**Kick-off: robot for taping stator bars**

Makers of large generators insulate their copper stator bars with mica tape, mostly by hand. The integrators who sell our robots and build the cells want a six-axis industrial robot arm that carries a head for winding this tape. Plan for 600 a year.

- **Load and reach:** 130 kg at the tool face, taping head included, and 3.2 m from the column's centre to the wrist's. It works two shifts a day.
- **Movement:** the column turns through at least 300°. Column, shoulder and elbow reach 80°/s in short moves between bars.
- **Taping:** bars are 50 x 30 mm in section and held with one end free. The tape is 25 mm wide and half-lapped. Cover at least 1.5 m of bar a minute.
- **Mass:** at most 1,800 kg with the head.
- **Foot:** the riser in the cells has eight M24 anchors on an 800 mm circle, in four corner pairs 15° apart.
- **Tool face:** ISO 9409-1-160-11-M12, so that integrators can fit other tools.
- **Supply:** our present cabinet, 400 V, 2.7 kW on average.
- **Surroundings:** indoors, with mica dust. Oil on the tape scraps a bar, so none may escape.
- **Power cut:** the arm holds its load and still knows its position afterwards. With the drives off, one person can free one joint at a time.
- **Series:** a sister with 0.4 to 0.5 m less reach should share nearly all the parts.

We build robots with our own foundry and machine shop. Our mill covers 700 mm across, and longer work goes to a gantry. We have no gear grinder.

# The design

**What full reach asks of shoulder and elbow**

I start with the links. Axis 2 stands 320 mm ahead of the column, the lower arm is 1,280 mm long, and the line from elbow to wrist is √(1,592.5² + 200²) = 1,605 mm. With the lower arm leaning 85° forward, that gives 320 + 1,275 + 1,605 = 3,200 mm. The tool face lies 200 mm further out, so the payload loads axis 3 with 130 x 9.81 x 1.80 = 2,300 N m. The upper arm's own weight brings this to an estimated 5,070 N m.

Axis 2 is harder. I estimate its load at 11,800 N m at 50° of lean, and it grows further forward. A 7 kW servo motor gives 33.4 N m without a pause, and a 270:1 cycloidal reducer passes on about 82%, so the joint gets 33.4 x 270 x 0.82 = 7,390 N m. Without help the motor would need 53 N m, and the reducer would run far above its 7,000 N m rating. A counterweight giving the missing 4,800 N m at 0.7 m would weigh at least 4,800 / (9.81 x 0.7) = 700 kg, which breaks the mass limit.

So I use a spring balancer: three nested coil springs in a shell that swings in a cradle on the frame's rear shelf. Its rod pulls on the lower arm 238 mm from axis 2. Upright, pivot, pin and axis lie in line and the springs give no torque. At 50° they pull 24 kN on a lever of 221 mm, or 5,300 N m, which leaves 6,500 N m for the drive, the most at any lean. They also return energy when the arm rises, which helps the cabinet's 2.7 kW. Pressed solid, the wire sees about 780 MPa, so it must be hot-coiled, shot-peened and preset. Our coiler does none of that, and plain wire would take a set. This work has to go outside. The figure doesn't cover fatigue: the swing between 16.6 and 33 kN over two shifts must be worked out before the springs are ordered.

Axis 3 uses the same motor on 185:1, giving 33.4 x 185 x 0.82 = 5,070 N m. That just holds the load, and it is 3% above the reducer's life rating of 4,900 N m. The taping head weighs only about 35 kg, so winding loads the elbow far less than the full payload does. Whether two shifts with 130 kg call for a larger reducer isn't shown. Cycloidal reducers are usually rated for 6,000 hours at 15 rpm, or 90°/s, without a pause, and their life falls with the load to the power of 10/3. The 3% costs a factor of (5,070 / 4,900)^(10/3) = 1.12, which any average below 90 / 1.12 = 80°/s wins back, and the elbow reaches 80°/s only in short moves. But 6,000 hours are only 375 days of two eight-hour shifts. Hard starts add to the mean load, so a cell that swings 130 kg all day needs its own life sum, and the integrators must say how many years it has to last.

Axis 1 carries no weight, only inertia: about 4,300 kg m² at full reach. Its 8,000 N m peak gives 1.9 rad/s², so 80°/s takes about 0.75 s. At 4,500 rpm the motors could turn axis 2, the slowest, at 4,500 x 6 / 270 = 100°/s.

**Iron that fits our machines**

Base, frame, arms and wrist are sand-cast ductile iron. Aluminium of the same shape would have about 40% of the stiffness. Welded frames would each need fitting, welding and stress relief, 600 times a year, while cores form the inner rooms in one pour. Strength is not what sets the upper arm's walls: the 174 mm extender with its 148 mm bore sees about 2.5 kN m at its root, which is 10 MPa. Most faces that draw from the mould get 1 to 3° of draft, and the joint faces are machined.

The base's feet reach 347 mm to each side of the centre, just inside the mill's 700 mm. The lower arm goes to the gantry. It stands on one side of the frame, where the bearings inside reducer 2 carry it, so it needs no second bearing. The upper arm is a tube shaft plus a 450 mm extender with the same bolted joint at each end. Without the extender the reach is 2.75 m, which makes the sister version.

**Cables through turning joints, oil kept out**

A motor on the column's axis would block the way for cables, and an outside loop would have to follow 300° of swing. I put motor 1 beside the axis instead. It drives a hollow reducer through 17 and 100 teeth, 209:1 in all, and the harness rises through a steel sleeve with an 86 mm bore. From there it passes the frame's neck, loops outside the balancer's lugs to the lower arm, loops again at the elbow, and enters the upper arm along axis 4.

Axis 4 must stay hollow too, so its motor lies beside it with two spur stages, 16:152 and 16:124. They give 17.3 x 73.6 x 0.96 = 1,220 N m, enough for 130 kg held 0.9 m off the axis. The hollow spindle runs in two tapered roller bearings 318 mm apart. Lip seals run on ground lands, and O-rings or gaskets close the fixed joints.

The tool's own leads run in a 50 mm hose outside the extender. With it fitted, axes 4 and 6 are kept within half a turn each way.

**A wrist without ground gears**

A motor lying along axis 5 would be 280 mm long before any gearing, and the fork is 210 mm wide. So motor 5 lies lengthwise and reaches back into the extender. It drives a bought 35:1 right-angle gearbox, then gears of 19, 37 and 49 teeth in the right cheek: 17.3 x 90.3 x 0.82 = 1,280 N m. The left cheek stays dry for motor 6's leads. Axis 6 has motor and reducer in line, 6 x 125.8 x 0.82 = 620 N m, which holds 130 kg at 0.48 m off centre.

All our gears are hobbed and case-hardened, and their flanks stay as the quench leaves them. I take out most of the play at assembly. The idler of axis 5 sits off the line of its mates and is shifted until both meshes close. The layshaft of axis 4 runs in eccentric bushes that are turned to set the last mesh. Axis 1 keeps up to 0.30 mm of backlash, which the 35.6:1 reducer behind it makes small.

**Winding over a free end**

A ring with a gap could go on anywhere along a bar, but its drive and bearing must bridge the gap on every turn. The bars have a free end, so I choose a closed ring on one thin ball bearing. The bar's diagonal is 58 mm and the ring's bore 70 mm, which leaves 6 mm at the bar's corners.

Half-lapped tape advances 12.5 mm a turn, so 1.5 m a minute needs 120 rpm. I set 150 rpm. A toothed belt on pulleys of 24 and 68 teeth drives the ring. Its 10 N m takes 3.5 N m from a 12 N m motor. Felt washers brake the two reels. Body, post and ring are machined from aluminium stock, because none of them needs a casting's shape.

**Assembly, service and stopping**

Frame, reducer 1 and base go together first, then the cable sleeve, motor 1, reducer 2, motor 2 and the cradle. The lower arm follows, then the elbow housing, built on a bench, the extender and the wrist. The balancer is closed in a press, and its rod is jacked out while the eye pin goes in. The leads of motors 5 and 6 are plugged in before the wrist is bolted on; the rest of the harness, the other covers and the head come last. Oil plugs are reached from outside, and reamed seats take pins that give each axis its zero.

Every joint's motor has a spring-applied brake. A battery keeps the measuring board counting turns during a power cut. Six buttons on the frame each free one brake, and only while a seventh is also held. A freed shoulder or elbow can drop under its load, so it must be slung or propped first; a plate that warns of this isn't in the model yet. Fed by the cabinet alone the buttons would be dead in a power cut, and someone pinned by the arm would stay pinned. So a 24 V backup battery hangs behind a panel of the base's connector box, and its relay takes over the buttons' feed when the cabinet's 24 V fails. The largest brake draws 0.75 A, so the battery's 2 Ah hold it open for 2 / 0.75 = 2.7 hours when new.

**Verdicts**

- 130 kg: to be tested. By my estimate motor 3 just holds it at 3.2 m with its centre at the tool face, without reserve. Reducer 3 is then 3% above its rating, and its life over two shifts stays open until the life sum is done. The upper arm's weight must first be added up piece by piece: if it exceeds my estimate, the arm must get lighter or motor 3 larger. Reducer 2's reserve of 7% hangs on the same weights. Loads centred further out must be reduced at full reach.
- 3.2 m: met, 3,200 mm.
- 300° at the column: met, 340°.
- 80°/s: within the motors' speed. To be tested under full load, since the drives limit the power. Motor 2 then needs up to 6,500 / (270 x 0.82) = 29 N m at 3,600 rpm, or 11 kW, plus what speeding up takes, to be checked beforehand against its and its drive's short-time limits.
- Bars and tape: met, 1.87 m a minute and 6 mm clear at the corners of a bare bar, less as the layers build up. How evenly the tape lies is to be tested.
- 1,800 kg: met. My budget is 1,440 kg with the head, but the pieces add up to an estimated 1,570 kg.
- Foot and tool face: met, with eight 30 mm holes for M24 and the ISO pattern.
- 400 V: met, but the head needs a seventh drive in the cabinet. Whether our present one has room for it is open, and I have to ask. 2.7 kW: to be tested, after summing the mean over a cell's cycle.
- No escaping oil, keeping out dust, and holding load and position through a power cut: to be tested. The brakes must be specified for it: friction aside, motors 2 and 3 hold 6,500 / 270 = 24 and 5,070 / 185 = 27 N m.
- Freeing one joint by hand: met with the drives off and the cabinet's 24 V live. During a power cut the backup battery feeds the buttons and can hold one brake open for 2.7 hours when new; freeing each joint with the mains off is to be tested.
- Sister version: met in reach, 0.45 m shorter. Of the castings only the extender drops out, but the hose holder bolted to it needs a new seat. Motor 5 then ends beside the tube's cable window, so the room for the leads there is to be drawn and tested.
- 600 a year: suits the castings, but the balancer springs need an outside coiler.

I claim no repeatability figure with unground flanks. It must be measured on the first robot.

design.py (build123d, millimetres) builds the pieces and their assembly, and ends with product, the parts list, where each made piece names the folder of its shop programs. Its other words: bodies: what moves as one, the first standing still; joins: how the copies of a body hold; joints: a tree, each at 0 in the pose drawn; loops: pins that close a linkage; couples: gears, screws, belts and cables; springs: their two ends; cables: drawn only; order: each copy with the way it comes from, and how far; show: about six seconds of the product at work; stands: false if it is held, hung or bolted down; mounted: what a wall, door or bench holds; yearly: how many are made in a year; spec: the ratings, loads, sizes and flows of such a product; drives: what moves each axis; tools: tool points with their payload; unit: two parts of one bought reducer or screw. Part 1 of 5:

FILE: design.py
"""Six-axis industrial robot, 130 kg at 3.2 m, with a taping head. In each link x is forward, y left and z up with all axes at zero."""

import math
from functools import cache
from typing import NamedTuple

from build123d import *


# ---------------------------------------------------------------- axes
SHOULDER = (320, 780)  # axis 2: ahead of axis 1, above the foot
LOWER_ARM = 1280
ELBOW_RISE = 200
UPPER_ARM = 1592.5
FLANGE_X = 200
Q2, Q3, Q4, Q5, Q6 = 35, -4, -3, 84, -18
RANGES = {1: (-170, 170), 2: (-65, 85), 3: (-180, 70), 4: (-300, 300), 5: (-120, 120), 6: (-360, 360)}

# ---------------------------------------------------------------- fits and stock
PLAY = 0.06  # a pilot is so much smaller than its seat
TIGHT, SNUG = 0.03, 0.01  # interference of hubs and large bearing rings; of keyed pinions and the rings of small roller bearings
SHRUNK = 0.05  # interference of a hub that carries a reversing torque by its grip alone
LEAD = 1  # lead-in of seats and pilots
BACK_SLOPE, LIP_SLOPE = (math.tan(math.radians(a)) for a in (30, 20))  # of the lead-in at a bore's far end; of one that enters a seal against its lip
DRAFT = 1.5
SHEET = 3.04
GASKET, PAPER, SHIM = 1, 0.5, 1
PRELOAD = 0.04  # the shim of a pair of tapered bearings is picked so much thicker than its measured gap
CLINCH = {4: (5.4, 7.9, 2), 6: (8.7, 11, 4)}  # self-clinching nuts: hole, body, height
PITCH = {3: 0.5, 4: 0.7, 5: 0.8, 6: 1, 8: 1.25, 10: 1.5, 12: 1.75, 16: 2, 20: 2.5, 24: 3, 30: 2}  # M30 is a fine thread
CLEAR = {3: 3.4, 4: 4.5, 5: 5.5, 6: 6.6, 8: 9, 10: 11, 12: 13.5, 16: 17.5}
HEAD = {3: (5.5, 2.5), 4: (7, 3), 5: (8.5, 4), 6: (10, 5), 8: (13, 6), 10: (16, 8), 12: (18, 10), 16: (24, 14), 20: (30, 17)}  # ISO 4762: head, key
CENTRE = (0, 0)


def polar(r, angle, centre=CENTRE):
    return centre[0] + r * math.cos(math.radians(angle)), centre[1] + r * math.sin(math.radians(angle))


def circle_of(count, d, start=0, centre=CENTRE):
    return [polar(d / 2, start + 360 * k / count, centre) for k in range(count)]


def corners(w, h, centre=CENTRE):
    return [(centre[0] + a * w / 2, centre[1] + b * h / 2) for a, b in ((1, -1), (1, 1), (-1, 1), (-1, -1))]


def oblong(w, h, r, centre=CENTRE):
    """An outline is a list of circles (u, v, r), counter-clockwise, joined by tangents; a negative r is a hollow."""
    return [(u, v, r) for u, v in corners(w - 2 * r, h - 2 * r, centre)]


def rounded(points):
    """The outline of a polygon whose corners are (u, v, radius), counter-clockwise."""
    outline = []
    for before, (u, v, r), after in zip([points[-1], *points], points, [*points[1:], points[0]]):
        coming, going = math.atan2(v - before[1], u - before[0]), math.atan2(after[1] - v, after[0] - u)
        turn = (going - coming + math.pi) % math.tau - math.pi
        r = math.copysign(r, turn)
        outline.append((*polar(r / math.cos(turn / 2), math.degrees(coming + turn / 2) + 90, (u, v)), r))
    return outline


class Motor(NamedTuple):
    side: float
    length: float
    bolt_circle: float
    bolt: int
    flange: float
    pilot: float
    shaft: float
    shaft_length: float
    kg: float
    name: str


class Reducer(NamedTuple):
    """z runs from the carrier's mounting face."""

    case: tuple  # diameter, from, to
    flange: tuple
    race: float  # outside of the main bearings
    face: tuple  # the carrier's pilot: diameter, length
    length: float
    bore: float
    case_bolts: tuple  # thread, places
    carrier_bolts: tuple
    face_seal: list  # the run of the O-ring in the carrier's face, inside its screws
    ratio: float
    kg: float
    name: str


# Ratings
MAIN_MOTOR = Motor(180, 300, 200, 12, 20, 100, 32, 55, 27, "AC servo motor 400 V 7 kW, 33.4 Nm at 2000 rpm, 38 at standstill, 65 peak, 4500 rpm at most, with 24 V brake and resolver")
ARM_MOTOR = Motor(112, 280, 130, 8, 12, 80, 22, 26, 12.5, "AC servo motor 400 V 3.8 kW, 17.3 Nm at 2100 rpm, 19 at standstill, 36 peak, short shaft for 3.5 kN across, with 24 V brake and resolver")
DISK_MOTOR = Motor(100, 182, 115, 8, 12, 80, 19, 30, 6, "AC servo motor 400 V 1.8 kW 6 Nm, 15 peak, with 24 V brake and resolver")
MOTOR_PILOT, MOTOR_SEAL, PINION_HUB = 7, 3.5, 8
CHEEK_BOLTS = [polar(122, 90 * k + a) for k in range(4) for a in (-15, 0, 15)]
CLUSTERS = [polar(r, mid + a) for mid in (30, 150, 270) for r, row in ((122, (-22, -11, 0, 11, 22)), (103, (-18, -6, 6, 18)), (84, (-8, 8))) for a in row]
CLOVER = [c for a in (90, 210, 330) for c in ((*polar(72, a), 45), (*polar(84, a + 60), -29))]
REDUCER_1 = Reducer((360, 15, 115), (420, 45, 75), 330, (300, 13), 114, 132, (12, circle_of(16, 390, 11.25)), (16, circle_of(12, 230, 15)), [(0, 0, 88)], 35.6, 80, "hollow cycloidal reducer size 420")
REDUCER_2 = Reducer((330, 22, 155), (395, 110, 155), 272, (280, 20), 140, 56, (16, circle_of(24, 304, 7.5)), (16, CHEEK_BOLTS), [(0, 0, 95)], 270, 102, "cycloidal reducer size 395, 7000 Nm, 17500 at start and stop,")
REDUCER_3 = Reducer((270, 24, 130), (325, 40, 65), 246, (270, 22), 130, 56, (10, circle_of(16, 298, 11.25)), (10, CLUSTERS), CLOVER, 185, 57, "cycloidal reducer size 325, 4900 Nm, 12250 at start and stop,")
REDUCER_6 = Reducer((168, 8, 92), (204, 26, 53), 150, (132, 7), 92, 30, (8, circle_of(18, 186, 10)), (10, circle_of(12, 76, 15)), [(0, 0, 26)], 125.8, 14, "cycloidal reducer size 204")

# ---------------------------------------------------------------- base
DRUM_R, DRUM_Z, DRUM_TOP = 340, 25, 185
BASE_WALL = 25
BASE_TOP, BASE_SEAT, BASE_ROOF = 245, 240, 208
FOOT, FOOT_TOP = 347, 50  # the feet reach 347; the mill's travel ends here
ANCHORS = [polar(400, 45 + 90 * k + a) for k in range(4) for a in (-7.5, 7.5)]
BOX_FRONT, BOX_REAR, BOX_WIDTH, BOX_HEIGHT, BOX_Z = -440, -590, 570, 174, 115
BOX_SCREWS = corners(250, 110, (0, BOX_Z))
TUNNEL = (200, 100, 25)
BASE_EARTH, DRAIN_Z = (-120, BOX_Z), 224

# ---------------------------------------------------------------- frame
FRAME_FOOT = BASE_SEAT + REDUCER_1.flange[2]
TABLE_R, DECK = 232, 422
CHEEK_R, CHEEK_Y, CHEEK_TOP = 226, (-55, 50), 1008
GEAR_1 = (3, 17, 100)  # module, pinion, wheel
MOTOR_1_AT, MOTOR_1_Z = polar(GEAR_1[0] * (GEAR_1[1] + GEAR_1[2]) / 2, 135), 455
WHEEL_1_Z = (366, 391)
CARRIER_2_Y, BOSS_2_Y, MOTOR_2_Y = 55, 82, 140
POCKET = [(320, 575, 26), (215, 615, 26), (102, 606, 26), (102, 500, 26), (135, 455, 26), (255, 468, 26)]
POCKET_Y = (100, 215)
POCKET_SCREWS = [polar(17, a, c[:2]) for c, a in zip(POCKET, (20, 85, 140, 200, 250, 305))]
HARNESS_PORT, PORT_D = (215, 495), 64
BATTERY, BATTERY_SCREWS = (235, 580), [(-45, 0), (45, 0)]
POCKET_BRACKET, BRACKET_PITCH = (125, 540), 70
PORT_LEADS = {"W2": (17, 0, 14), "W4": (6, 18, 10), "W5": (-17, -9, 8), "W7": (-13, 13, 6), "W9": (1, -17, 12)}  # place in the port's seal, diameter
PORT_SEAL = (-24, 4)  # its ends, from the pocket's floor
SHELF, SHELF_ROOT, SHELF_TIP = 390, 328, 352  # its face; its underside at the turntable and at its far corner
LOOP_BRACKET = (205, -200)  # holds the harness below the sweep of the balancer's lugs
STOP_LUG_ANGLE = -17  # the forward damper of axis 2 meets it 2 degrees past the working range
NECK_WINDOW = [(352, 470, 17), (368, 508, 17)]
CHEEK_BOSSES = [polar(r, 200, SHOULDER) for r in (152, 198)]
STOP_PIN, STOP_PIN_D, STOP_PIN_Z, STOP_SCREW_Z = (290, 0), 40, (249, 393), 374
STOP_BOSS_Z = 335
BASE_GAUGE_AT, BASE_GAUGE_Z = polar(STOP_PIN[0], 10), 213
SLEEVE_SCREWS = circle_of(4, 122, 0)

# ---------------------------------------------------------------- lower arm
HUB_R, HUB_Y, HUB_FLOOR = 198, CARRIER_2_Y - REDUCER_2.case[2], -128
HUB_PILOT = 200
HEAD_Y, HEAD_FLOOR = -235, -262
ARM_PARTING, ARM_WALL = -214, 15
ARM_SIDE = [(0, 0, HUB_R), (-105, 250, 305), (0, LOWER_ARM, 174), (-425, 330, -300)]
ARM_FRONT = rounded([(-108, -260, 20), (-108, 330, 900), (-190, 965, 300), (-190, 1525, 20), (-290, 1525, 20), (-290, 1305, 120), (-392, 1120, 60), (-292, 80, 150), (-255, -30, 150), (-255, -260, 20)])
ARM_FLANK = 14  # the flanks lean in toward the outer face
LUG_R, LUG_ANGLE, LUG_GAP = 238, 191.5, 56
LUG = polar(LUG_R, LUG_ANGLE)
DAMPER_R = 238
DAMPERS_2, DAMPER_2_Y = (81, 99), -102
REAR_STOP_ANGLE, REAR_STOP_FACE = 90 - RANGES[2][0] + 1, 54  # the rear damper meets the frame's stop flat, 1 degree past the working range, so far from the arm's middle
DAMPERS_3, DAMPER_3_Y = (238, 256), -222

# ---------------------------------------------------------------- balancer; x runs from its pivots toward the rod eye
BALANCER_Y = -200
PIVOT = polar(700, LUG_ANGLE, SHOULDER)
SHELL_R, SHELL_WALL = 172, 12
SHELL_REAR, SHELL_NOSE, GUIDE_SEAT = -174, 368, 298
SPRING_SEATS = {"Outer": 316, "Middle": 332, "Inner": 332}
TRUNNION_Y = 192
CRADLE_Y = (200, 268)
CRADLE_X, CRADLE_FOOT = -303, (150, 170)
CRADLE_SEAT, CRADLE_FLOOR = SHELF + 30, SHELF + 49
CRADLE_KNEE = (110, SHELF + 149, 145), (CRADLE_Y[0] - 106, CRADLE_FLOOR + 110, -110)  # its outer and its inner circle
CRADLE_BOLTS = [(CRADLE_X + x, y) for x in (-44, 44) for y in (-60, -20, 20, 60)]
BALANCER_TILT = LUG_ANGLE - 180 + math.degrees(math.asin(LUG_R / math.dist(PIVOT, SHOULDER)))  # at its steepest
COVER_BOLTS = [polar(185, 90 + 120 * k + a) for k in range(3) for a in (-15, 0, 15)]
LOBES = rounded([(*polar(r, a + 120 * k), corner) for k in range(3) for r, a, corner in ((204, 70, 40), (204, 90, 120), (204, 110, 40), (199, 150, 170))])
ROD_D, ROD_LENGTH, EYE_NECK, PISTON_HUB = 45, 418, 85, 124
ROD_THREAD, ROD_RELIEF, ROD_FLATS = (30, 32), (27, 4), (41, 10, 40)  # diameter and length twice; across, from, to
PIN_END_D = 34
ROLLER = (40, 80, 23)  # spherical roller bearing 22208

# ---------------------------------------------------------------- arm housing; origin on axis 3
AXIS_4 = (0, ELBOW_RISE)
GEAR_4A, GEAR_4B = (1.25, 16, 152), (2.5, 16, 124)
LAYSHAFT = (GEAR_4B[0] * (GEAR_4B[1] + GEAR_4B[2]) / 2, ELBOW_RISE)
MOTOR_4_AT = (LAYSHAFT[0] + GEAR_4A[0] * (GEAR_4A[1] + GEAR_4A[2]) / 2, ELBOW_RISE)
GEAR_CASE = [(*AXIS_4, 178), (340, ELBOW_RISE - 38, 40), (340, ELBOW_RISE + 38, 40)]
CASE_SPLIT, CASE_FLOOR, CASE_FRONT, MOTOR_4_X = -185, -138, -120, -153
MOTOR_4_PAD = oblong(114, 114, 16, MOTOR_4_AT)
MOTOR_4_WELL = [(y, ELBOW_RISE + z, r) for y, z, r in ((232, -82, 16), (340, -38, 26), (340, 38, 26), (232, 82, 16))]  # brings the motor's bearing close to its mesh
CASE_SCREWS = [*(polar(169, a, AXIS_4) for a in (75, 115, 158, 202, 245, 285)), *((y, ELBOW_RISE + s * z) for y, z in ((200, 114.5), (362, 60)) for s in (1, -1))]
CASE_DOWELS = [polar(169, 95, AXIS_4), (281, ELBOW_RISE - 89)]
COVER_BACK, DOME_BACK = -245, -315
NOSE_R, NOSE_X = 120, 260
CASE_3_Y, MOTOR_3_Y = HEAD_Y + REDUCER_3.flange[2], 84
TAPER_4 = (140, 190, 32)  # tapered roller bearing 32928
FRONT_BEARING_X = 180
LAY_BEARING = (25, 52, 15)  # cylindrical roller bearing NJ 205
LAY_REAR_X, LAY_FLOAT = -218, 0.4  # the layshaft's end float
BUSH_D, BUSH_THROW = 58, 0.3  # the eccentric bushes of its bearings
BUSH_AT = (LAYSHAFT[0], LAYSHAFT[1] - BUSH_THROW)
TOP_PAD, TOP_PAD_Z = (130, 0), ELBOW_RISE + 140
TOP_SCREWS = [(TOP_PAD[0], s * BRACKET_PITCH / 2) for s in (1, -1)]
JUNCTION, JUNCTION_SIZE, JUNCTION_SCREWS = (35, 0), (96, 130, 130), [(-58, 0), (58, 0)]

# ---------------------------------------------------------------- upper arm; x from axis 3
TUBE_X, TUBE_R, EXTENDER = (237, 675), 87, 450
JOINT_D, JOINT_THICK, JOINT_PILOT = 240, 26, 164
JOINT_BOLTS, JOINT_DOWEL = circle_of(12, 208, 15), polar(104, 270)
SPIGOT = 13  # length of the two pilots whose O-rings keep the oil out of the spindle
SPINDLE_BOLTS = circle_of(16, 162, 11.25)
WHEEL_4_BOLTS = circle_of(10, 118, 18)
WINDOW_X, WINDOW_Y = 470, 90
WINDOW_SCREWS = corners(190, 64, (WINDOW_X, 0))
CLAMP_X, CLAMP_Y, HOLDER_RISE = 325, 91, 50

# ---------------------------------------------------------------- wrist; origin on axis 5
WRIST_REAR = TUBE_X[1] + EXTENDER - UPPER_ARM
GEAR_5 = (4, 19, 37, 49)  # module, pinion, idler, wheel
BEVEL, WRIST_BELLY = (-280, 0), -172
TO_PINION, TO_WHEEL = (GEAR_5[0] * (GEAR_5[2] + mate) / 2 for mate in GEAR_5[1::2])
IDLER_ANGLE = math.degrees(math.acos((BEVEL[0] ** 2 + TO_WHEEL**2 - TO_PINION**2) / (2 * BEVEL[0] * TO_WHEEL)))
IDLER = polar(TO_WHEEL, IDLER_ANGLE)  # off the line of its mates: pushed toward that line, it takes the play out of both meshes
BEVEL_D, BEVEL_Y, BEVEL_RATIO, BEVEL_SHAFT = 124, 134, 35, 38
BEVEL_SCREWS = circle_of(8, 141, 22.5, BEVEL)
OIL_WAYS, OIL_WAY_D = circle_of(2, 152, 90, BEVEL), 12  # the hypoid gears' room fills, vents and drains through them from the right cheek
WRIST_SIDE = [(0, 0, 119), (WRIST_BELLY, 4, 120), (-325, 0, 88), (WRIST_BELLY, -4, 120)]
WRIST_SCREWS = [(x, s * z) for x, z in (polar(112, 30), (0, 112), (-170, 116), (-275, 95.5), polar(81, 145, (-325, 0))) for s in (1, -1)]
FORK, SWEEP_R, CHEEK_FLOOR, CHEEK_RIM = 105, 184, 144, 173
TAPER_5 = (100, 140, 25)  # tapered roller bearing 32920
CUP_Y, CAGE_ROOM = CHEEK_FLOOR - TAPER_5[2], (131, 5)  # its shoulder; bore and depth of the room that its cage needs there
WRIST_SEAL, CHEEK_CORE = (100, 120, 8), 114
GREASE_SEAL, SUPPORT_RIM = (115, 140, 12), CHEEK_FLOOR + 15  # the left cheek is a dry cable room, and its bearing is packed with grease between two seals
WRIST_LEADS = [(-5, 8), (5, 6)]  # of motor 6: place in their grommets, diameter
BUFFER, BUFFER_AT, BUFFER_SCREWS = (60, 40, 25), (-105, 0), [(-13, 0), (13, 0)]
BUFFER_LUG_ANGLE, BUFFER_LUG_FACE = 180 - RANGES[5][1] - 1, 18  # two lugs on the tilt housing meet the buffer's sides flat, 1 degree past the working range; their faces lie so far from its middle
BUFFER_LUG_ENDS, BUFFER_LUG_R, BUFFER_LUG_Y = (76, 116), 12, 5 - FORK
OVERRUN_5 = RANGES[5][1] + 8  # the turning disk clears the housing so far, while the buffer is squeezed
IDLER_BEARING, IDLER_FOOT, IDLER_TRAVEL = (60, 110, 28), (80, 2), 2  # cylindrical roller bearing NUP 2212
IDLER_SCREWS, IDLER_DOWELS = circle_of(3, 32, 0), [polar(18, a) for a in (60, 300)]
MOTOR_5_X, CABLE_WAY, CABLE_WAY_D, CORE_HOLE = -365, (-383, 0), 25, 41
CORE_CAP = (47, 7)  # end cap VK 47 x 7; it closes the core's hole in the fork, in a bored seat
MOTOR_5_BOSS = (11, 26)  # radius, and depth from the motor's face, of the bosses that keep its threads out of the oil
EAR_Y, EAR_PILOT, EAR_BORE = 102, 56, 40
EAR_BOLTS, EAR_DOWEL = circle_of(8, 78, 22.5), polar(39, 0)
MOTOR_6_X, CARRIER_6_X = 42, 168
CASE_6_X = CARRIER_6_X - REDUCER_6.flange[2]
TOOL_DOWEL, *TOOL_HOLES = circle_of(12, 160, 90)  # ISO 9409-1-160-11-M12

# ---------------------------------------------------------------- taping head; x from the tool flange
HEAD_Z, HEAD_POCKET_Z = (-88, -40), -56
HEAD_MOTOR, RING = (390, 0), (840, 0)
HEAD_SIDE = [(165, 0, 55), (*RING, 130)]
HEAD_POCKET = [(*HEAD_MOTOR, 63), (*RING, 113)]
HEAD_COVER_SCREWS = [(x, s * y) for x, y in ((130, 28), (385, 71), (600, 95), polar(122, 90, RING), polar(122, 28, RING)) for s in (1, -1)]
POST_X, POST_SIZE, POST_SKIM = (20, 300), (76.2, 76.2), 1  # so much is milled off its two joint faces
POST_Z = HEAD_Z[1] + POST_SIZE[1] / 2 - POST_SKIM
POST_SCREWS, BODY_SCREWS = corners(46, 46), corners(110, 46, (220, 0))
POST_DOWELS, BODY_DOWELS = [(-26, 0), (26, 0)], [(160, 0), (280, 0)]
HEAD_MOTOR_SCREWS, HEAD_MOTOR_SINK = circle_of(4, 100, 45, HEAD_MOTOR), 7  # the belt passes over their sunk heads
BELT_PITCH, BELT_LINE, BELT_Z, BELT = 8, 0.686, (-82, -62), 2.2  # HTD 8M: pitch, height of its cords over a pulley, edges, back
PULLEY_TEETH, RING_TEETH = 24, 68
PULLEY_D, RING_D = (count * BELT_PITCH / math.pi - 2 * BELT_LINE for count in (PULLEY_TEETH, RING_TEETH))
BELT_GROOVE = [(5.6, -0.8), (6.4, 0.6)]  # its floor and its flared mouth: diameter, centre above the rim
TENSIONER, TENSIONER_D, TENSIONER_THROW = (600, 51), 50, 7
TENSIONER_SCREW = (TENSIONER[0] + TENSIONER_THROW, TENSIONER[1])
RING_BEARING = (100, 125, 13)  # ball bearing 61820
RING_CLAMP_SCREWS = circle_of(6, 148, 30)
TAPE_GUIDES, TAPE_ANGLE = [(0, -59), (0, 59)], 4.5  # the helix of a half-lapped tape of 25 on a bar 160 round
RING_SCREWS, REELS, REEL_Z = circle_of(6, 86, 0), [(-92, 0), (92, 0)], -26
BOX_ON_HEAD, MODULE_ON_HEAD, HOLDER_ON_HEAD = (280, 0), (455, 0), (90, POST_Z)
CONTROLLER_SCREWS = [(x, 0) for x in (100, 240)]
SENSOR_AT, SENSOR_SIZE, SENSOR_SCREWS = (610, -50), (60, 50, 110), [(-42, 0), (42, 0)]  # it looks over the reels at the bar, and measures the tape's lap
SENSOR_AIM = math.degrees(math.atan2(RING[1] - SENSOR_AT[1], RING[0] - SENSOR_AT[0]))  # at the ring's axis
SENSOR_HOLES = [polar(x, SENSOR_AIM, SENSOR_AT) for x, _ in SENSOR_SCREWS]


# ================================================================ features
def spot(axis, level, u, v):
    """The point at a level along an axis; u and v are the other two coordinates, in the order x, y, z."""
    return Vector({"X": (level, u, v), "Y": (u, level, v), "Z": (u, v, level)}[axis[-1]])


def heading(way):
    return spot(way, -1 if way[0] == "-" else 1, 0, 0)


def face_at(way, level, place=CENTRE):
    return Plane(spot(way, level, *place), x_dir=spot(way, 0, 1, 0), z_dir=heading(way))


def arcs_of(outline, inset=0.0):
    """Each circle of an outline as (centre, radius, first angle, sweep)."""
    normals = []
    for (u0, v0, r0), (u1, v1, r1) in zip(outline, [*outline[1:], outline[0]]):
        normals.append(math.degrees(math.atan2(v1 - v0, u1 - u0) - math.acos((r0 - r1) / math.hypot(u1 - u0, v1 - v0))))
    return [((u, v), r - inset, a, (b - a) % 360 - 360 * (r < 0)) for (u, v, r), a, b in zip(outline, [normals[-1], *normals], normals)]


def sketch_of(axis, level, outline, inset=0.0):
    if len(outline) == 1:
        return Face(Wire.make_circle(outline[0][2] - inset, face_at(axis, level, outline[0][:2])))
    arcs = [[spot(axis, level, *polar(r, a + sweep * t, c)) for t in (0, 0.5, 1)] for c, r, a, sweep in arcs_of(outline, inset)]
    return Face(Wire([e for arc, after in zip(arcs, [*arcs[1:], arcs[0]]) for e in (Edge.make_three_point_arc(*arc), Edge.make_line(arc[2], after[0]))]))


def edges_at(shape, axis, level):
    way = heading(axis[-1])
    return [e for e in shape.edges() if all(abs((e @ t).dot(way) - level) < 1e-4 for t in (0, 0.3, 0.6))]


def prism(axis, outline, low, high, inset=0.0):
    return Solid.extrude(sketch_of(axis, low, outline, inset), spot(axis, high - low, 0, 0))


def rod(axis, d, low, high, place=CENTRE):
    return Solid.make_cylinder(d / 2, abs(high - low), face_at(axis[-1], min(low, high), place))


def pad(axis, outline, low, high, widest=None, draft=DRAFT, rounds=(0, 0), inset=0.0):
    """An outline drawn from its widest level to both ends with draft, its end edges rounded."""
    widest = low if widest is None else widest
    below, above = draft if isinstance(draft, tuple) else (draft, draft)
    levels = sorted({low, high, min(max(widest, low), high)})
    with BuildPart() as part:
        loft([sketch_of(axis, z, outline, inset + abs(z - widest) * math.tan(math.radians(below if z < widest else above))) for z in levels], ruled=True)
        for level, r in zip((low, high), rounds):
            if r:
                fillet(edges_at(part.part, axis, level), r)
    return part.solid()


def hexagon(across, low, high):
    with BuildPart() as part:
        with BuildSketch(Plane.XY.offset(low)):
            RegularPolygon(across / 2, 6, major_radius=False)
        extrude(amount=high - low)
    return part.solid()


def spun(axis, profile, place=CENTRE):
    """A revolved profile of (radius, level) or (radius, level, corner radius)."""
    with BuildPart() as part:
        with BuildSketch(Plane.XZ) as section:
            with BuildLine():
                Polyline(*(p[:2] for p in profile), close=True)
            make_face()
            for r, z, corner in (p for p in profile if len(p) > 2):
                fillet(section.vertices().sort_by_distance((r, z, 0))[0], corner)
        revolve(axis=Axis.Z)
    return part.solid().transform_shape(face_at(axis, 0, place).reverse_transform)


def flowing(axis, rows):
    """A smooth body through rows of (level, u from, u to, v from, v to, corner radius)."""
    with BuildPart() as part:
        loft([sketch_of(axis, level, oblong(u1 - u0, v1 - v0, r, ((u0 + u1) / 2, (v0 + v1) / 2))) for level, u0, u1, v0, v1, r in rows])
    return part.solid()


def seams(shape, first, second):
    """The edges along which two bodies meet."""
    skins = second.shell(), first.shell()
    return [e for e in shape.edges() if all(skin.distance_to(e @ 0.4) < 1e-3 for skin in skins)]


def blended(first, second, r):
    both = first.fuse(second).solid()
    return both.fillet(r, seams(both, first, second)).solid()


def blend_on(part, r, *bodies):
    """Adds bodies to a casting, with a radius at their roots."""
    for body in bodies:
        add(blended(part.solid(), body, r), mode=Mode.REPLACE)


def trimmed(first, second, r):
    common = first.intersect(second).solid()
    return common.fillet(r, seams(common, first, second)).solid()


class Seat(NamedTuple):
    """A machined bore that opens toward way at level. opening: the hole in its floor, or None if it has no floor. back: the length of a lead-in at its far end."""

    way: str
    level: float
    place: tuple
    d: float
    depth: float
    opening: float | None = None
    lead: float = LEAD
    back: float = 0

    def solids(self):
        r = self.d / 2
        mouth = [(r, -self.lead), (r + self.lead + 0.5, 0.5)] if self.lead else [(r, 0.5)]
        end = [(r + self.back * BACK_SLOPE, -self.depth), (r, self.back - self.depth)] if self.back else [(r, -self.depth)]
        return [face_at(self.way, self.level, self.place) * spun("Z", [(0, -self.depth), *end, *mouth, (0, 0.5)])]


class Holes(NamedTuple):
    """Holes from a level. kind: drill, tap or ream. sink: diameter and height of the counterbore or spot face above that level."""

    way: str
    level: float
    places: list
    d: float
    depth: float
    kind: str = "drill"
    sink: tuple | None = None
    above: float = 0.5

    def solids(self):
        steps = [(self.d, -self.depth, self.above)]
        if self.sink:
            steps = [(self.d, -self.depth, 0), (self.sink[0], 0, self.sink[1])]
        if self.kind == "tap":
            steps.insert(0, (tap_drill(self.d), -self.depth - 2 * PITCH[self.d], -self.depth))
        hole = spun("Z", [(0, steps[0][1]), *((d / 2, z) for d, *ends in steps for z in ends), (0, steps[-1][2])])
        return [face_at(self.way, self.level, place) * hole for place in self.places]


def tap_drill(d):
    return math.ceil((d - PITCH[d]) * 10 - 0.01) / 10


def cutters(features):
    return [solid for feature in features for solid in feature.solids()]


def moved_to(places, centre):
    return [(u + centre[0], v + centre[1]) for u, v in places]


def motor_mount(motor, way, level, place, depth, start=45):
    return [Seat(way, level, place, motor.pilot, depth), Holes(way, level, circle_of(4, motor.bolt_circle, start, place), motor.bolt, 2 * motor.bolt, "tap")]


def gauge_seat(way, level, place, depth=14):
    """Takes a calibration pin. To find its zero, an axis creeps until the pins on its two links touch"""
    return Holes(way, level, [place], 8, depth, "ream", above=2)


SIDES = (("+Y", 1), ("-Y", -1))


# ================================================================ base
@cache
def base_outside():
    with BuildPart() as part:
        add(spun("Z", [(0, DRUM_Z), (DRUM_R, DRUM_Z), (DRUM_R - 5, DRUM_TOP, 10), (236, 212, 12), (228, BASE_TOP - 5, 5), (172, BASE_TOP - 3), (170, BASE_TOP), (0, BASE_TOP)]))
        edge = FOOT - 20
        foot = [(edge, 200, 20), (edge, 296, 20), (296, edge, 20), (200, edge, 20), (140, 250, 20), (250, 140, 20)]
        buttress = pad("Z", oblong(90, 176, 16, (312, 0)), DRUM_Z + 5, DRUM_TOP + 4, draft=2, rounds=(0, 6))
        gussets = [flowing("Z", [(44, 306, 390, y - 10, y + 10, 5), (180, 308, 355, y - 7, y + 7, 5)]) for y in (-88, 88)]
        for k in range(4):
            add(Rot(0, 0, 90 * k) * pad("Z", foot, 12, FOOT_TOP, DRUM_Z, 3, (0, 6)))
            add(Rot(0, 0, 45 + 90 * k) * pad("Z", [(394, -50, 27), (432, 0, 27), (394, 50, 27)], 0, 13, 13, 3))
            add([Rot(0, 0, 45 + 90 * k) * s for s in (buttress, *gussets)])
        rib = pad("Z", oblong(96, 20, 8, (282, 0)), 170, 210, draft=4, rounds=(0, 3))
        add([Rot(0, 0, a) * rib for a in range(-150, 151, 10)])
        add(pad("Z", oblong(200, 300, 12, (BOX_FRONT + 102, 0)), DRUM_Z, 200, draft=1, rounds=(0, 6)))
        add(prism("X", oblong(280, 150, 12, (0, BOX_Z)), BOX_FRONT, BOX_FRONT + 12))
        add(pad("Z", oblong(76, 58, 12, (-STOP_PIN[0], 0)), 190, 272, draft=2, rounds=(0, 5)))  # stop lug
        add(pad("Z", oblong(40, 46, 8, (219, 0)), 200, BASE_TOP - 1, draft=2, rounds=(0, 1)))  # boss of the oil drain
        add(pad("Z", [(*BASE_GAUGE_AT, 16)], 185, BASE_GAUGE_Z, draft=4, rounds=(0, 2)))
    return part.solid()


@cache
def base_rooms():
    r = DRUM_R - BASE_WALL
    with BuildPart() as part:
        add(spun("Z", [(0, -30), (r, -30), (r - 5, DRUM_TOP - 24, 20), (200, 184, 15), (185, BASE_ROOF - 2, 10), (55, BASE_ROOF - 2), (55, BASE_TOP + 30), (0, BASE_TOP + 30)]))
        add([Rot(0, 0, 45 + 90 * k) * pad("Z", oblong(100, 140, 20, (285, 0)), -28, DRUM_TOP - 20, rounds=(0, 14)) for k in range(4)])
        add(prism("X", oblong(*TUNNEL, (0, BOX_Z)), BOX_FRONT - 40, -240))
        add(pad("Z", oblong(180, 240, 24, (BOX_FRONT + 116, 0)), -30, 172, rounds=(0, 12)))
    return part.solids()


BASE_PLUG = Holes("+X", 237, [(0, DRAIN_Z)], 20, 24, "tap", above=3)
BASE_GAUGE = gauge_seat("+Z", BASE_GAUGE_Z, BASE_GAUGE_AT)  # its pin meets the frame's stop pin
SLEEVE_SEAL = (95, 120, 12)
BASE_CUTS = [
    Seat("+Z", BASE_TOP, CENTRE, REDUCER_1.face[0], BASE_TOP - BASE_SEAT, 110),
    Seat("+Z", BASE_SEAT, CENTRE, 164, 3, 110, 0),  # sump
    Seat("+Z", BASE_SEAT - 3, CENTRE, SLEEVE_SEAL[1], SLEEVE_SEAL[2] + LEAD, 110),
    Holes("+Z", FOOT_TOP - 2, ANCHORS, 30, FOOT_TOP - 1.5, sink=(46, 4)),
    Holes("-Z", 0, circle_of(4, 880, 45), 16, FOOT_TOP + 1, "ream"),  # guide sleeves
    Holes("-Z", BASE_ROOF, REDUCER_1.carrier_bolts[1], CLEAR[16], 38, sink=(26, 4)),
    Holes("-X", BOX_FRONT, BOX_SCREWS, 8, 16, "tap"),
    Holes("-X", BOX_FRONT, [BASE_EARTH], 6, 12, "tap"),
    Holes("+Z", BASE_SEAT - 3, [(76, 0)], 8, BASE_SEAT - 3 - DRAIN_Z),  # oil drain
    BASE_PLUG,
    BASE_PLUG._replace(d=tap_drill(20), depth=168, kind="drill"),
    BASE_GAUGE,
]


def casting(outside, rooms, cuts):
    with BuildPart() as part:
        add(outside)
        if rooms:
            add(rooms, mode=Mode.SUBTRACT)
        add(cutters(cuts), mode=Mode.SUBTRACT)
    return part.part


def make_base():
    return casting(base_outside(), base_rooms(), BASE_CUTS)


# ================================================================ frame
NECK = [(345, 78, 210, -95, 95, 45), (396, 77, 345, -133, 135, 60), (466, 79, 442, -122, 130, 62), (550, 84, 492, -80, 94, 52), (660, 100, 500, -40, 36, 30)]
NECK_ROOM = [(386, 100, 285, -104, 106, 40), (420, 99, 352, -112, 116, 42), (470, 99, 418, -99, 107, 42), (550, 104, 468, -58, 72, 32), (690, 114, 478, -26, 24, 16)]
MOTOR_1_PAD = rounded([(82, -98, 24), (282, -112, 24), (318, 0, 280), (282, 112, 24), (82, 98, 24)])
SHELF_PLAN = [(-364, -108, 22), (-364, -290, 22), (-215, -290, 22), (100, -205, 30), (235, -75, 22), (-200, 60, 22)]


def shelf():
    """It carries the balancer, grows wider and deeper toward the turntable, and runs on round it as a rib to the neck, which takes the springs' pull."""
    haunch = spun("Z", [(0, SHELF_ROOT), (290, SHELF_ROOT, 200), (420, SHELF_TIP, 200), (520, SHELF_TIP), (520, DECK), (0, DECK)])
    with BuildPart() as part:
        add(spun("Z", [(200, FRAME_FOOT), (214, FRAME_FOOT), (215.5, SHELF_ROOT, 13), (240, SHELF_ROOT), (240, SHELF_TIP), (200, SHELF_TIP)]))  # the radius at its root
        add(prism("Z", SHELF_PLAN, FRAME_FOOT, SHELF, 10), mode=Mode.INTERSECT)
        add(trimmed(pad("Z", SHELF_PLAN, FRAME_FOOT, SHELF - 4, SHELF, 2, (0, 4)), haunch, 6))
    return part.solid()


@cache
def frame_outside():
    with BuildPart() as part:
        add(spun("Z", [(0, FRAME_FOOT), (214, FRAME_FOOT), (216, 335, 10), (TABLE_R, 350, 10), (TABLE_R, 412, 14), (74, DECK - 3), (72, DECK), (0, DECK)]))
        blend_on(part, 8, flowing("Z", NECK))
        cheek = pad("Y", [(*SHOULDER, CHEEK_R), (112, 650, 24), (118, 520, 24), (350, 590, 130)], *CHEEK_Y, 0, 2, (8, 22))
        blend_on(part, 5, blended(cheek, pad("Y", [(*SHOULDER, 172)], 30, BOSS_2_Y + 2, draft=8, rounds=(0, 12)), 8))
        blend_on(part, 6, pad("Y", oblong(188, 188, 26, SHOULDER), BOSS_2_Y - 5, MOTOR_2_Y))
        add(pad("Y", POCKET, 20, POCKET_Y[1], POCKET_Y[1], -1))
        blend_on(part, 8, Rot(0, 0, 135) * pad("Z", MOTOR_1_PAD, 348, MOTOR_1_Z, 400, rounds=(12, 0)))
        add(shelf())
        add(prism("Z", oblong(*CRADLE_FOOT, 14, (CRADLE_X, BALANCER_Y)), SHELF - 10, SHELF, -2))
        add(pad("Z", rounded([(90, -100, 10), (90, -190, 10), (150, -236, 20), (259, -236, 12), (259, -100, 10)]), SHELF - 18, SHELF - 3, SHELF, 3, (4, 2)))  # ear for the harness bracket
        add(prism("Z", oblong(100, 52, 4, (LOOP_BRACKET[0], LOOP_BRACKET[1] - 6)), SHELF - 10, SHELF))
        add(pad("Z", [(*STOP_PIN, 36), (215, 0, 44)], STOP_BOSS_Z, 420, 420, 2))
        add(pad("Z", oblong(76, 64, 10, (SHOULDER[0], -8)), CHEEK_TOP - 14, CHEEK_TOP, draft=5))  # calibration pad
        add([pad("Y", [(*polar(214, a, SHOULDER), 22)], 36, 70, 70, 3) for a in (75, 105)], mode=Mode.SUBTRACT)
        add([pad("Y", oblong(100, 38, 6, (-262, 366)), -314, -296, -296), pad("Y", oblong(44, 80, 8, (-126, 402)), 236, 274)])  # it lies on these pads in the mill
        add(pad("Y", [(*polar(r, STOP_LUG_ANGLE, SHOULDER), 22) for r in (220, 240)], -96, 30, 0, 2, (5, 8)))  # forward stop of axis 2
        face = polar(REAR_STOP_FACE, REAR_STOP_ANGLE + 90, SHOULDER)
        rear_stop = [*moved_to([(-262, -84), (-200, -84)], SHOULDER), *(polar(r, REAR_STOP_ANGLE, face) for r in (196, 276))]
        add(pad("Y", rounded([(*corner, 12) for corner in rear_stop]), -96, 40, 0, 2, (5, 5)))
        add([pad("Y", [(*place, 15)], 30, BOSS_2_Y + 6, draft=3, rounds=(0, 2)) for place in CHEEK_BOSSES])
    return part.solid()


@cache
def frame_rooms():
    with BuildPart() as part:
        add(flowing("Z", NECK_ROOM))
        for wall in (prism("Z", [(0, 0, 226), (*STOP_PIN, 38)], 300, 416), rod("Y", 442, -130, 130, SHOULDER), prism("Y", POCKET, POCKET_Y[0] - 20, 200, -4)):
            add(wall, mode=Mode.SUBTRACT)
        add(prism("X", oblong(110, 84, 30, (0, HARNESS_PORT[1])), 50, 125))
        add(spun("Z", [(0, 280), (177, 280), (177, 354), (208, 360, 12), (210, 398, 12), (47, 398), (47, DECK + 30), (0, DECK + 30)]))
        add(Rot(0, 0, 135) * pad("Z", MOTOR_1_PAD, 365, 418, draft=0, rounds=(3, 3), inset=19))
        add(spun("Z", [(0, 362), (84, 362, 10), (84, 432, 10), (47, 432), (45, MOTOR_1_Z + 30), (0, MOTOR_1_Z + 30)], MOTOR_1_AT))
        add(spun("Y", [(0, -130), (202, -130), (202, -50), (204, -40), (204, 24, 18), (168, 35), (146, 35, 6), (146, CARRIER_2_Y - 6), (72, CARRIER_2_Y - 6), (70, 118, 10), (47, 118), (47, MOTOR_2_Y + 30), (0, MOTOR_2_Y + 30)], SHOULDER))
        add(pad("Y", POCKET, POCKET_Y[0], POCKET_Y[1] + 30, draft=0, rounds=(6, 0), inset=17))
        add(rod("Y", PORT_D, -170, POCKET_Y[0] + 10, HARNESS_PORT))
        add(prism("Y", NECK_WINDOW, -170, -50))
    return part.solids()


FRAME_PLUGS = [Holes("+Z", SHOULDER[1] + 93, [(SHOULDER[0], 106)], 12, 28, "tap", above=2), Holes("+X", SHOULDER[0] + 93, [(106, SHOULDER[1] - 45)], 12, 50, "tap", above=2)]
STOP_SCREW = Holes("+X", STOP_PIN[0] + 33.5, [(0, STOP_SCREW_Z)], 10, 18, "tap", above=3)
TABLE_PLUG = Holes("+Z", 414, [polar(135, 215)], 12, 20, "tap", (19, 6))
FILL_PLUG = Holes("+Z", MOTOR_1_Z, [polar(286, 143)], 12, 38, "tap")
LOOP_SCREWS = Holes("+Z", SHELF, [(LOOP_BRACKET[0] + s * BRACKET_PITCH / 2, LOOP_BRACKET[1]) for s in (1, -1)], 6, 20, "tap")
BOSS_HOLES = Holes("+Y", BOSS_2_Y + 6, CHEEK_BOSSES, 10, 16, "tap")  # for the user's equipment
FRAME_GAUGE = gauge_seat("+Z", CHEEK_TOP, (SHOULDER[0], -8))
FRAME_CUTS = [
    Seat("-Z", FRAME_FOOT, CENTRE, REDUCER_1.case[0], 43),
    Holes("-Z", FRAME_FOOT, REDUCER_1.case_bolts[1], 12, 24, "tap"),
    Seat("-Z", STOP_BOSS_Z, STOP_PIN, STOP_PIN_D, STOP_PIN_Z[1] - STOP_BOSS_Z, 0),
    Seat("-Z", DECK - 26, CENTRE, 100, 26, lead=0, back=3),
    Holes("+Z", DECK, SLEEVE_SCREWS, 6, 12, "tap"),
    *motor_mount(MAIN_MOTOR, "+Z", MOTOR_1_Z, MOTOR_1_AT, 25, 0),
    Holes("+Z", SHELF, moved_to(CRADLE_BOLTS, (0, BALANCER_Y)), 16, 29, "tap"),
    Seat("-Y", CARRIER_2_Y - 6, SHOULDER, REDUCER_2.face[0], 6, 140),
    Holes("+Y", BOSS_2_Y, moved_to(CHEEK_BOLTS, SHOULDER), CLEAR[16], 32, sink=(26, 4)),
    *motor_mount(MAIN_MOTOR, "+Y", MOTOR_2_Y, SHOULDER, 24),
    Holes("+Y", POCKET_Y[1], POCKET_SCREWS, 6, 15, "tap"),
    Holes("+Y", POCKET_Y[0], [*moved_to(BATTERY_SCREWS, BATTERY), *((POCKET_BRACKET[0], POCKET_BRACKET[1] + s * BRACKET_PITCH / 2) for s in (1, -1))], 6, 11, "tap"),
    *FRAME_PLUGS,
    TABLE_PLUG,
    FILL_PLUG,
    LOOP_SCREWS,
    BOSS_HOLES,
    STOP_SCREW,
    FRAME_GAUGE,
]


def make_frame():
    return casting(frame_outside(), frame_rooms(), FRAME_CUTS)


# ================================================================ lower arm
ELBOW = (0, LOWER_ARM)
INNER_BOSSES = [(-114, [(-48, 450), (102, 450)]), (-133, [(-52, 600), (98, 600)])]
OUTER_BOSSES = [(-362, [(-85, 700), (45, 700)]), (-389, [(-75, 985), (55, 985)])]
LUG_Y = (BALANCER_Y - LUG_GAP / 2, BALANCER_Y + LUG_GAP / 2 - 1)
LUG_THICK = 22
BACKING_2_Y, BACKING_3_Y = -62, -184
FLANK_PADS = [([(-157, 176, 10), (-146, 198, 10)], ARM_PARTING, -135), ([(-120, 340, 10), (-121, 360, 10)], ARM_PARTING, -140), ([(-156, 1196, 10), (-157, 1224, 10)], -256, -292)]
FRONT_WINDOW = oblong(60, 66, 22, (-280, 665))
GUIDE_SCREWS = [(s * BRACKET_PITCH / 2, 0) for s in (1, -1)]


def arm_body(wall):
    side = pad("Y", ARM_SIDE, -400, -90, ARM_PARTING, (ARM_FLANK, 2), inset=wall)
    front = prism("X", ARM_FRONT, -260, 260, wall)
    with BuildPart() as part:
        add(side)
        add(front, mode=Mode.INTERSECT)
        fillet([e for e in seams(part.part, side, front) if e.center().Y < ARM_PARTING], 22 - wall)
        if not wall:
            fillet([e for e in seams(part.part, side, front) if e.center().Y > ARM_PARTING], 7)
    return part.solid()


@cache
def lower_arm_outside():
    with BuildPart() as part:
        add(arm_body(0))
        add(spun("Y", [(0, -247), (188, -247, 12), (196, DAMPER_3_Y, 6), (274, DAMPER_3_Y, 8), (292, -150), (0, -150)], ELBOW), mode=Mode.SUBTRACT)
        add(spun("Y", [(0, -255), (152, -255), (149, HEAD_Y + 6), (0, HEAD_Y + 6)], ELBOW))
        add(spun("Y", [(0, -120), (186, -120), (184, HUB_Y), (0, HUB_Y)]))
        lug = [(*LUG, 50), (-120, -125, 12), (-165, 55, 12)]
        add(pad("Y", lug, LUG_Y[0] - LUG_THICK, LUG_Y[0], LUG_Y[0], rounds=(4, 0)))
        add(pad("Y", lug, LUG_Y[1], LUG_Y[1] + LUG_THICK, rounds=(0, 4)))
        add(pad("Y", rounded([(-62, 178, 8), (62, 178, 8), (92, 258, 12), (0, 284, 200), (-92, 258, 12)]), -116, DAMPER_2_Y, draft=6))
        add(pad("Y", oblong(28, 70, 7, (0, DAMPER_R)), -110, BACKING_2_Y, rounds=(0, 4)))
        backing = sum(DAMPERS_3) / 2
        add(pad("Y", [(*polar(DAMPER_R + k, backing, ELBOW), 14) for k in (-22, 22)], DAMPER_3_Y - 8, BACKING_3_Y, rounds=(0, 4)))
        add([pad("Y", outline, *sorted((root, tip)), root, 2, (3, 3)) for outline, root, tip in FLANK_PADS])
        for y, places in INNER_BOSSES:
            blend_on(part, 5, *(spun("Y", [(0, y - 20), (26, y - 20), (16, y), (0, y)], place) for place in places))
        for y, places in OUTER_BOSSES:
            blend_on(part, 5, *(spun("Y", [(0, y + 20), (22, y + 20), (13, y), (0, y)], place) for place in places))
    return part.solid()


@cache
def lower_arm_rooms():
    top = LOWER_ARM - 310
    with BuildPart() as part:
        add(arm_body(ARM_WALL))
        add(prism("X", rounded([(HUB_FLOOR - 4, 60, 5), (HUB_FLOOR - 4, 176, 10), (-90, 260, 5), (-90, top - 12, 5), (-238, top + 6, 10), (-238, top + 90, 10), (HEAD_FLOOR - 4, top + 106, 10), (HEAD_FLOOR - 4, top + 240, 5), (-420, top + 240, 5), (-420, 60, 5)]), -260, 260), mode=Mode.INTERSECT)
        add(spun("Y", [(0, HUB_FLOOR - 2), (170, HUB_FLOOR - 2, 4), (170, -420), (0, -420)]))
        add(spun("Y", [(0, HEAD_FLOOR - 2), (137, HEAD_FLOOR - 2, 4), (137, -420), (0, -420)], ELBOW))
        add(prism("Y", oblong(64, 100, 26, (25, 525)), -170, -60))
        add(prism("X", FRONT_WINDOW, 130, 205))
        add(prism("Y", [(*LUG, 56), (*polar(LUG_R - 6, LUG_ANGLE + 21), 37)], *LUG_Y))  # room for the rod eye, with the arm right forward too
        add(spun("Y", [(0, HUB_Y - 12), (96, HUB_Y - 12, 3), (96, -60), (0, -60)]))
        add(prism("Y", [(x, LOWER_ARM + z, r) for x, z, r in CLOVER], HEAD_Y - 10, -200, 5))
    return part.solids()


ARM_PLUGS = Holes("-Y", HUB_FLOOR, [(0, -60), (0, 60)], 12, 20, "tap", (19, 4)), Holes("-Y", HEAD_FLOOR, [polar(70, a, ELBOW) for a in (90, 210, 330)], 12, 21, "tap", (19, 4))
LOWER_ARM_CUTS = [
    Seat("+Y", HUB_Y, CENTRE, HUB_PILOT, 8, 190),
    Seat("+Y", HEAD_Y + 6, ELBOW, REDUCER_3.face[0], 6, 90),
    Holes("-Y", HUB_FLOOR, REDUCER_2.case_bolts[1], CLEAR[16], 32, sink=(26, 4)),
    Holes("-Y", HEAD_FLOOR, moved_to(CLUSTERS, ELBOW), CLEAR[10], 31, sink=(17, 4)),
    Seat("-Y", LUG_Y[0] - LUG_THICK, LUG, 50, LUG_THICK + 1),
    Seat("+Y", LUG_Y[1] + LUG_THICK, LUG, PIN_END_D, LUG_THICK + 1),
    Holes("-Y", LUG_Y[1] + 1, [LUG], PIN_END_D - 2, 1, sink=(44, 3)),  # the eye pin's shoulder is drawn against this face
    gauge_seat("+Y", BACKING_2_Y, (0, DAMPER_R + 18)),
    gauge_seat("+Y", BACKING_3_Y, polar(DAMPER_R, sum(DAMPERS_3) / 2, ELBOW)),
    Holes("+Y", DAMPER_2_Y, [polar(DAMPER_R, a) for a in DAMPERS_2], 6, 12, "tap"),
    Holes("+Y", DAMPER_3_Y, [polar(DAMPER_R, a, ELBOW) for a in DAMPERS_3], 6, 18, "tap"),
    Holes("-Y", HUB_FLOOR - 2, GUIDE_SCREWS, 6, 11, "tap"),
    *(Holes("+Y", y, places, 12, 30, "tap") for y, places in INNER_BOSSES),
    *(Holes("-Y", y, places, 10, 30, "tap") for y, places in OUTER_BOSSES),
    *ARM_PLUGS,
]


def make_lower_arm():
    return casting(lower_arm_outside(), lower_arm_rooms(), LOWER_ARM_CUTS)


# ================================================================ balancer
LIFTING_EYE = (95, SHELL_R + 12)
VENT = (270, 0)


@cache
def shell_outside():
    with BuildPart() as part:
        nose = [(SHELL_R, 322, 16), (140, 337), (136, 345, 3), (100, 351), (96, 359, 3), (54, 363), (52, SHELL_NOSE), (0, SHELL_NOSE)]
        barrel = Rot(90, 0, 0) * spun("X", [(0, SHELL_REAR + 5), (SHELL_R, SHELL_REAR + 5), *nose])
        add(blended(barrel, spun("Y", [(0, -TRUNNION_Y), (50, -TRUNNION_Y), (62, -140), (62, 140), (50, TRUNNION_Y), (0, TRUNNION_Y)]), 6))
        blend_on(part, 5, pad("X", LOBES, SHELL_REAR, SHELL_REAR + 24, draft=0, rounds=(0, 4)))
        add([spun("Y", [(0, s * 145), (18, s * 145), (16, s * (TRUNNION_Y - 6), 3), (0, s * (TRUNNION_Y - 6))], (0, 58)) for _, s in SIDES])
        add(pad("Y", oblong(32, 24, 4, (298, 50)), SHELL_R - 14, SHELL_R - 1, draft=5))
        x, z = LIFTING_EYE
        add(pad("Y", [(x + 40, z - 22, 6), (x + 14, z + 4, 12), (x - 14, z + 4, 12), (x - 40, z - 22, 6)], -9, 9, 0, 3))
    return part.solid()

@cache
def shell_rooms():
    r, (outer, _, inner) = SHELL_R - SHELL_WALL, SPRING_SEATS.values()
    return [spun("X", [(0, SHELL_REAR - 50), (r, SHELL_REAR - 50), (r, outer, 4), (128, outer, 1), (127, inner, 1), (77, inner, 1), (75, inner - 6, 2), (48, inner - 6, 6), (45, GUIDE_SEAT - 3), (24.5, GUIDE_SEAT - 3), (24.5, SHELL_NOSE + 40), (0, SHELL_NOSE + 40)])]


SHELL_CUTS = [
    Holes("-X", SHELL_REAR, COVER_BOLTS, 12, 28, "tap"),
    Seat("+X", SHELL_NOSE, CENTRE, 55, SHELL_NOSE - GUIDE_SEAT, back=2),
    Seat("-X", GUIDE_SEAT - 3, CENTRE, 72, 3, lead=0),  # the guide's boss is faced at both ends
    *(Seat(way, s * TRUNNION_Y, CENTRE, 50, 6, 0) for way, s in SIDES),
    *(Holes(way, s * (TRUNNION_Y - 6), [CENTRE], 16, 31, "tap") for way, s in SIDES),
    Holes("+Y", 9, [LIFTING_EYE], 14, 19),
    *(Holes(way, s * SHELL_R, [VENT], 7, 14) for way, s in SIDES),
]


def make_balancer_shell():
    return casting(shell_outside(), shell_rooms(), SHELL_CUTS)


@cache
def balancer_cover_outside():
    with BuildPart() as part:
        add(pad("X", LOBES, -28, 0, 0, 3, (5, 0)))
        add(spun("X", [(0, -20), (98, -20), (95, -36, 3), (58, -36, 4), (52, -56, 10), (0, -56)]))
    return part.solid()


def balancer_cover_rooms():
    return [spun("X", [(0, 10), (162, 10), (160, -17, 3), (42, -17, 5), (38, -40, 6), (0, -40)])]


# Four screws in the cover's vents jack the piston out while the eye pin is fitted or drawn.
BALANCER_COVER_CUTS = [Holes("-X", -26, COVER_BOLTS, CLEAR[12], 30, sink=(20, 4)), Holes("-X", -36, circle_of(4, 156, 45), 10, 23, "tap")]


def make_balancer_cover():
    return casting(balancer_cover_outside(), balancer_cover_rooms(), BALANCER_COVER_CUTS)


FORK_BOSSES = [(PIVOT[0] + u, PIVOT[1] + v) for u, v in ((8, -78), (54, -70), (24, -122), (70, -114))]


@cache
def cradle_outside():
    inner, outer = CRADLE_Y
    with BuildPart() as part:
        heel, toe = ((CRADLE_X + s * (CRADLE_FOOT[0] / 2 - 16), SHELF - 20, 16) for s in (-1, 1))
        side = pad("Y", [(*PIVOT, 56), heel, toe, (-266, 470, 42)], -300, 300, draft=0)
        half = [CRADLE_KNEE[0], (240, 730, 15), (inner + 19, 731, 15), CRADLE_KNEE[1]]
        add(trimmed(side, prism("X", [*half, *((-y, z, r) for y, z, r in half[::-1])], -460, -180), 6))
        add(prism("Z", oblong(*CRADLE_FOOT, 14, (CRADLE_X, 0)), SHELF, SHELF + 10))
        for _, s in SIDES:
            blend_on(part, 8, spun("Y", [(0, s * inner), (61, s * inner, 3), (59, s * outer, 4), (0, s * outer)], PIVOT))
            add([spun("Y", [(0, s * 230), (17, s * 230), (15, s * (outer - 4)), (0, s * (outer - 4))], place) for place in FORK_BOSSES])
        add(pad("Z", oblong(124, 158, 20, (CRADLE_X, 0)), CRADLE_SEAT + 3, CRADLE_FLOOR + 5, draft=-8, rounds=(3, 0)), mode=Mode.SUBTRACT)  # the screws' well
        add(Pos(PIVOT[0], 0, PIVOT[1]) * Rot(0, -BALANCER_TILT, 0) * rod("X", 2 * SHELL_R + 14, SHELL_REAR, -65), mode=Mode.SUBTRACT)  # room for the shell
    return part.solid()


def cradle_rooms():
    return [rod("Y", 66, -CRADLE_Y[1] - 30, CRADLE_Y[1] + 30, PIVOT)]


PIVOT_BEARING_Y = 212
GREASE_PORTS = Holes("+Z", PIVOT[1] + 56, corners(20, 492, (PIVOT[0], 0)), 6, 25, "tap", (12, 6))
CRADLE_CUTS = [
    *(Seat(way, s * CRADLE_Y[1], PIVOT, ROLLER[1] - SNUG, CRADLE_Y[1] - PIVOT_BEARING_Y, 66) for way, s in SIDES),
    *(Seat(way, s * PIVOT_BEARING_Y, PIVOT, 72, 14, lead=0) for way, s in SIDES),
    *(Holes(way, s * (CRADLE_Y[1] - 4), FORK_BOSSES, 12, 68, "tap") for way, s in SIDES),
    Holes("+Z", CRADLE_SEAT, CRADLE_BOLTS, CLEAR[16], 34, sink=(26, 5)),
    Holes("+Z", CRADLE_FLOOR, corners(80, 240, (CRADLE_X, 0)), 8, 50, above=8),  # it is clamped through these in the mill
    GREASE_PORTS,
]


def make_cradle():
    return casting(cradle_outside(), cradle_rooms(), CRADLE_CUTS)


# ================================================================ arm housing
WAIST = [(-30, -125, 146, -118, 30, 50), (50, -132, 168, -120, 48, 58), (120, -168, 205, -122, 88, 70), (ELBOW_RISE, -175, 232, -119, 112, 80)]


@cache
def arm_housing_outside():
    with BuildPart() as part:
        nose = spun("X", [(0, -180), (NOSE_R + 7, -180), (NOSE_R + 7, 212, 30), (NOSE_R, 232, 30), (NOSE_R, NOSE_X - 4), (NOSE_R - 4, NOSE_X), (0, NOSE_X)])
        barrel = spun("Y", [(0, CASE_3_Y), (165, CASE_3_Y), (166, -132, 8), (156, -120, 10), (156, 44, 50), (0, 44)])
        add(blended(Pos(0, *AXIS_4) * Rot(90, 0, 0) * nose, Rot(0, 90, 0) * barrel, 8))
        blend_on(part, 5, flowing("Z", WAIST))
        add(pad("X", GEAR_CASE, CASE_SPLIT, CASE_FRONT, draft=0, rounds=(0, 10)))
        blend_on(part, 5, pad("Y", oblong(188, 188, 26), 0, MOTOR_3_Y))
        add(pad("X", MOTOR_4_WELL, MOTOR_4_X - 4, CASE_FRONT + 1, draft=0, rounds=(3, 0)), mode=Mode.SUBTRACT)
        add(prism("X", MOTOR_4_PAD, MOTOR_4_X - 5, MOTOR_4_X))
        add(pad("X", [(*LAYSHAFT, 39)], CASE_FRONT - 5, CASE_FRONT + 7, draft=8, rounds=(0, 4)))
        blend_on(part, 8, pad("Z", oblong(46, 140, 14, TOP_PAD), ELBOW_RISE + 85, TOP_PAD_Z, draft=3))
        blend_on(part, 8, pad("Z", oblong(170, 40, 12, (48, 0)), ELBOW_RISE + 100, TOP_PAD_Z, draft=3))
        blend_on(part, 5, pad("Y", oblong(110, 90, 14, (150, ELBOW_RISE)), 95, 136, draft=4, rounds=(0, 4)))
        add(spun("Y", [(0, 115), (18, 115), (15, 136, 3), (0, 136)], (10, ELBOW_RISE)))
        add(pad("Y", oblong(32, 42, 6, (NOSE_X - 30, ELBOW_RISE + 128)), -14, 14, 0, 2, (3, 3)))  # calibration lug
        for angle in (45, -21):  # stop lugs of axis 3
            add(pad("Y", [(*polar(232, angle), 24), (*polar(135, angle), 44)], CASE_3_Y + 3, -138, -138, 2, (0, 8)))
            add(pad("Y", [(*polar(232, angle), 21), (*polar(200, angle), 20)], -205, -160, -160, 2, (5, 0)))
    return part.solid()


@cache
def arm_housing_rooms():
    with BuildPart() as part:
        add(pad("X", GEAR_CASE, CASE_SPLIT - 30, CASE_FLOOR, draft=0, rounds=(0, 3), inset=18))
        add(pad("X", MOTOR_4_WELL, MOTOR_4_X - 23, CASE_FRONT, draft=0, rounds=(4, 0), inset=-10), mode=Mode.SUBTRACT)
        add(spun("X", [(0, -160), (88, -160), (88, -92), (110, -82, 10), (110, 155, 10), (88, 166), (88, NOSE_X + 40), (0, NOSE_X + 40)], AXIS_4))
        with BuildPart(mode=Mode.PRIVATE) as elbow:
            add(spun("Y", [(0, CASE_3_Y - 30), (132, CASE_3_Y - 30), (132, -128), (140, -118), (140, 27, 36), (72, 27, 8), (70, MOTOR_3_Y - 22, 8), (47, MOTOR_3_Y - 22), (47, MOTOR_3_Y + 30), (0, MOTOR_3_Y + 30)]))
            add(pad("Y", [(90, 20, 30), (138, 72, 20), (152, 112, 20), (80, 120, 20)], -102, 24, draft=0, rounds=(12, 12)))
            add(pad("Y", [(56, -56, 22), (56, 56, 22), (40, 110, 22), (-100, 110, 22), (-96, 84, 22), (-56, -56, 22)], -20, 36, draft=0, rounds=(0, 8)))
            add(pad("Y", oblong(152, 152, 20), 0, MOTOR_3_Y - 35, draft=0, rounds=(0, 6)))
            add(rod("X", 248, -200, 200, AXIS_4), mode=Mode.SUBTRACT)
            add(prism("X", GEAR_CASE, -200, CASE_FRONT), mode=Mode.SUBTRACT)
        add(elbow.part)
    return part.solids()


HOUSING_PLUGS = Holes("+Y", 41, [polar(112, a) for a in (270, 350)], 12, 26, "tap", (19, 4))
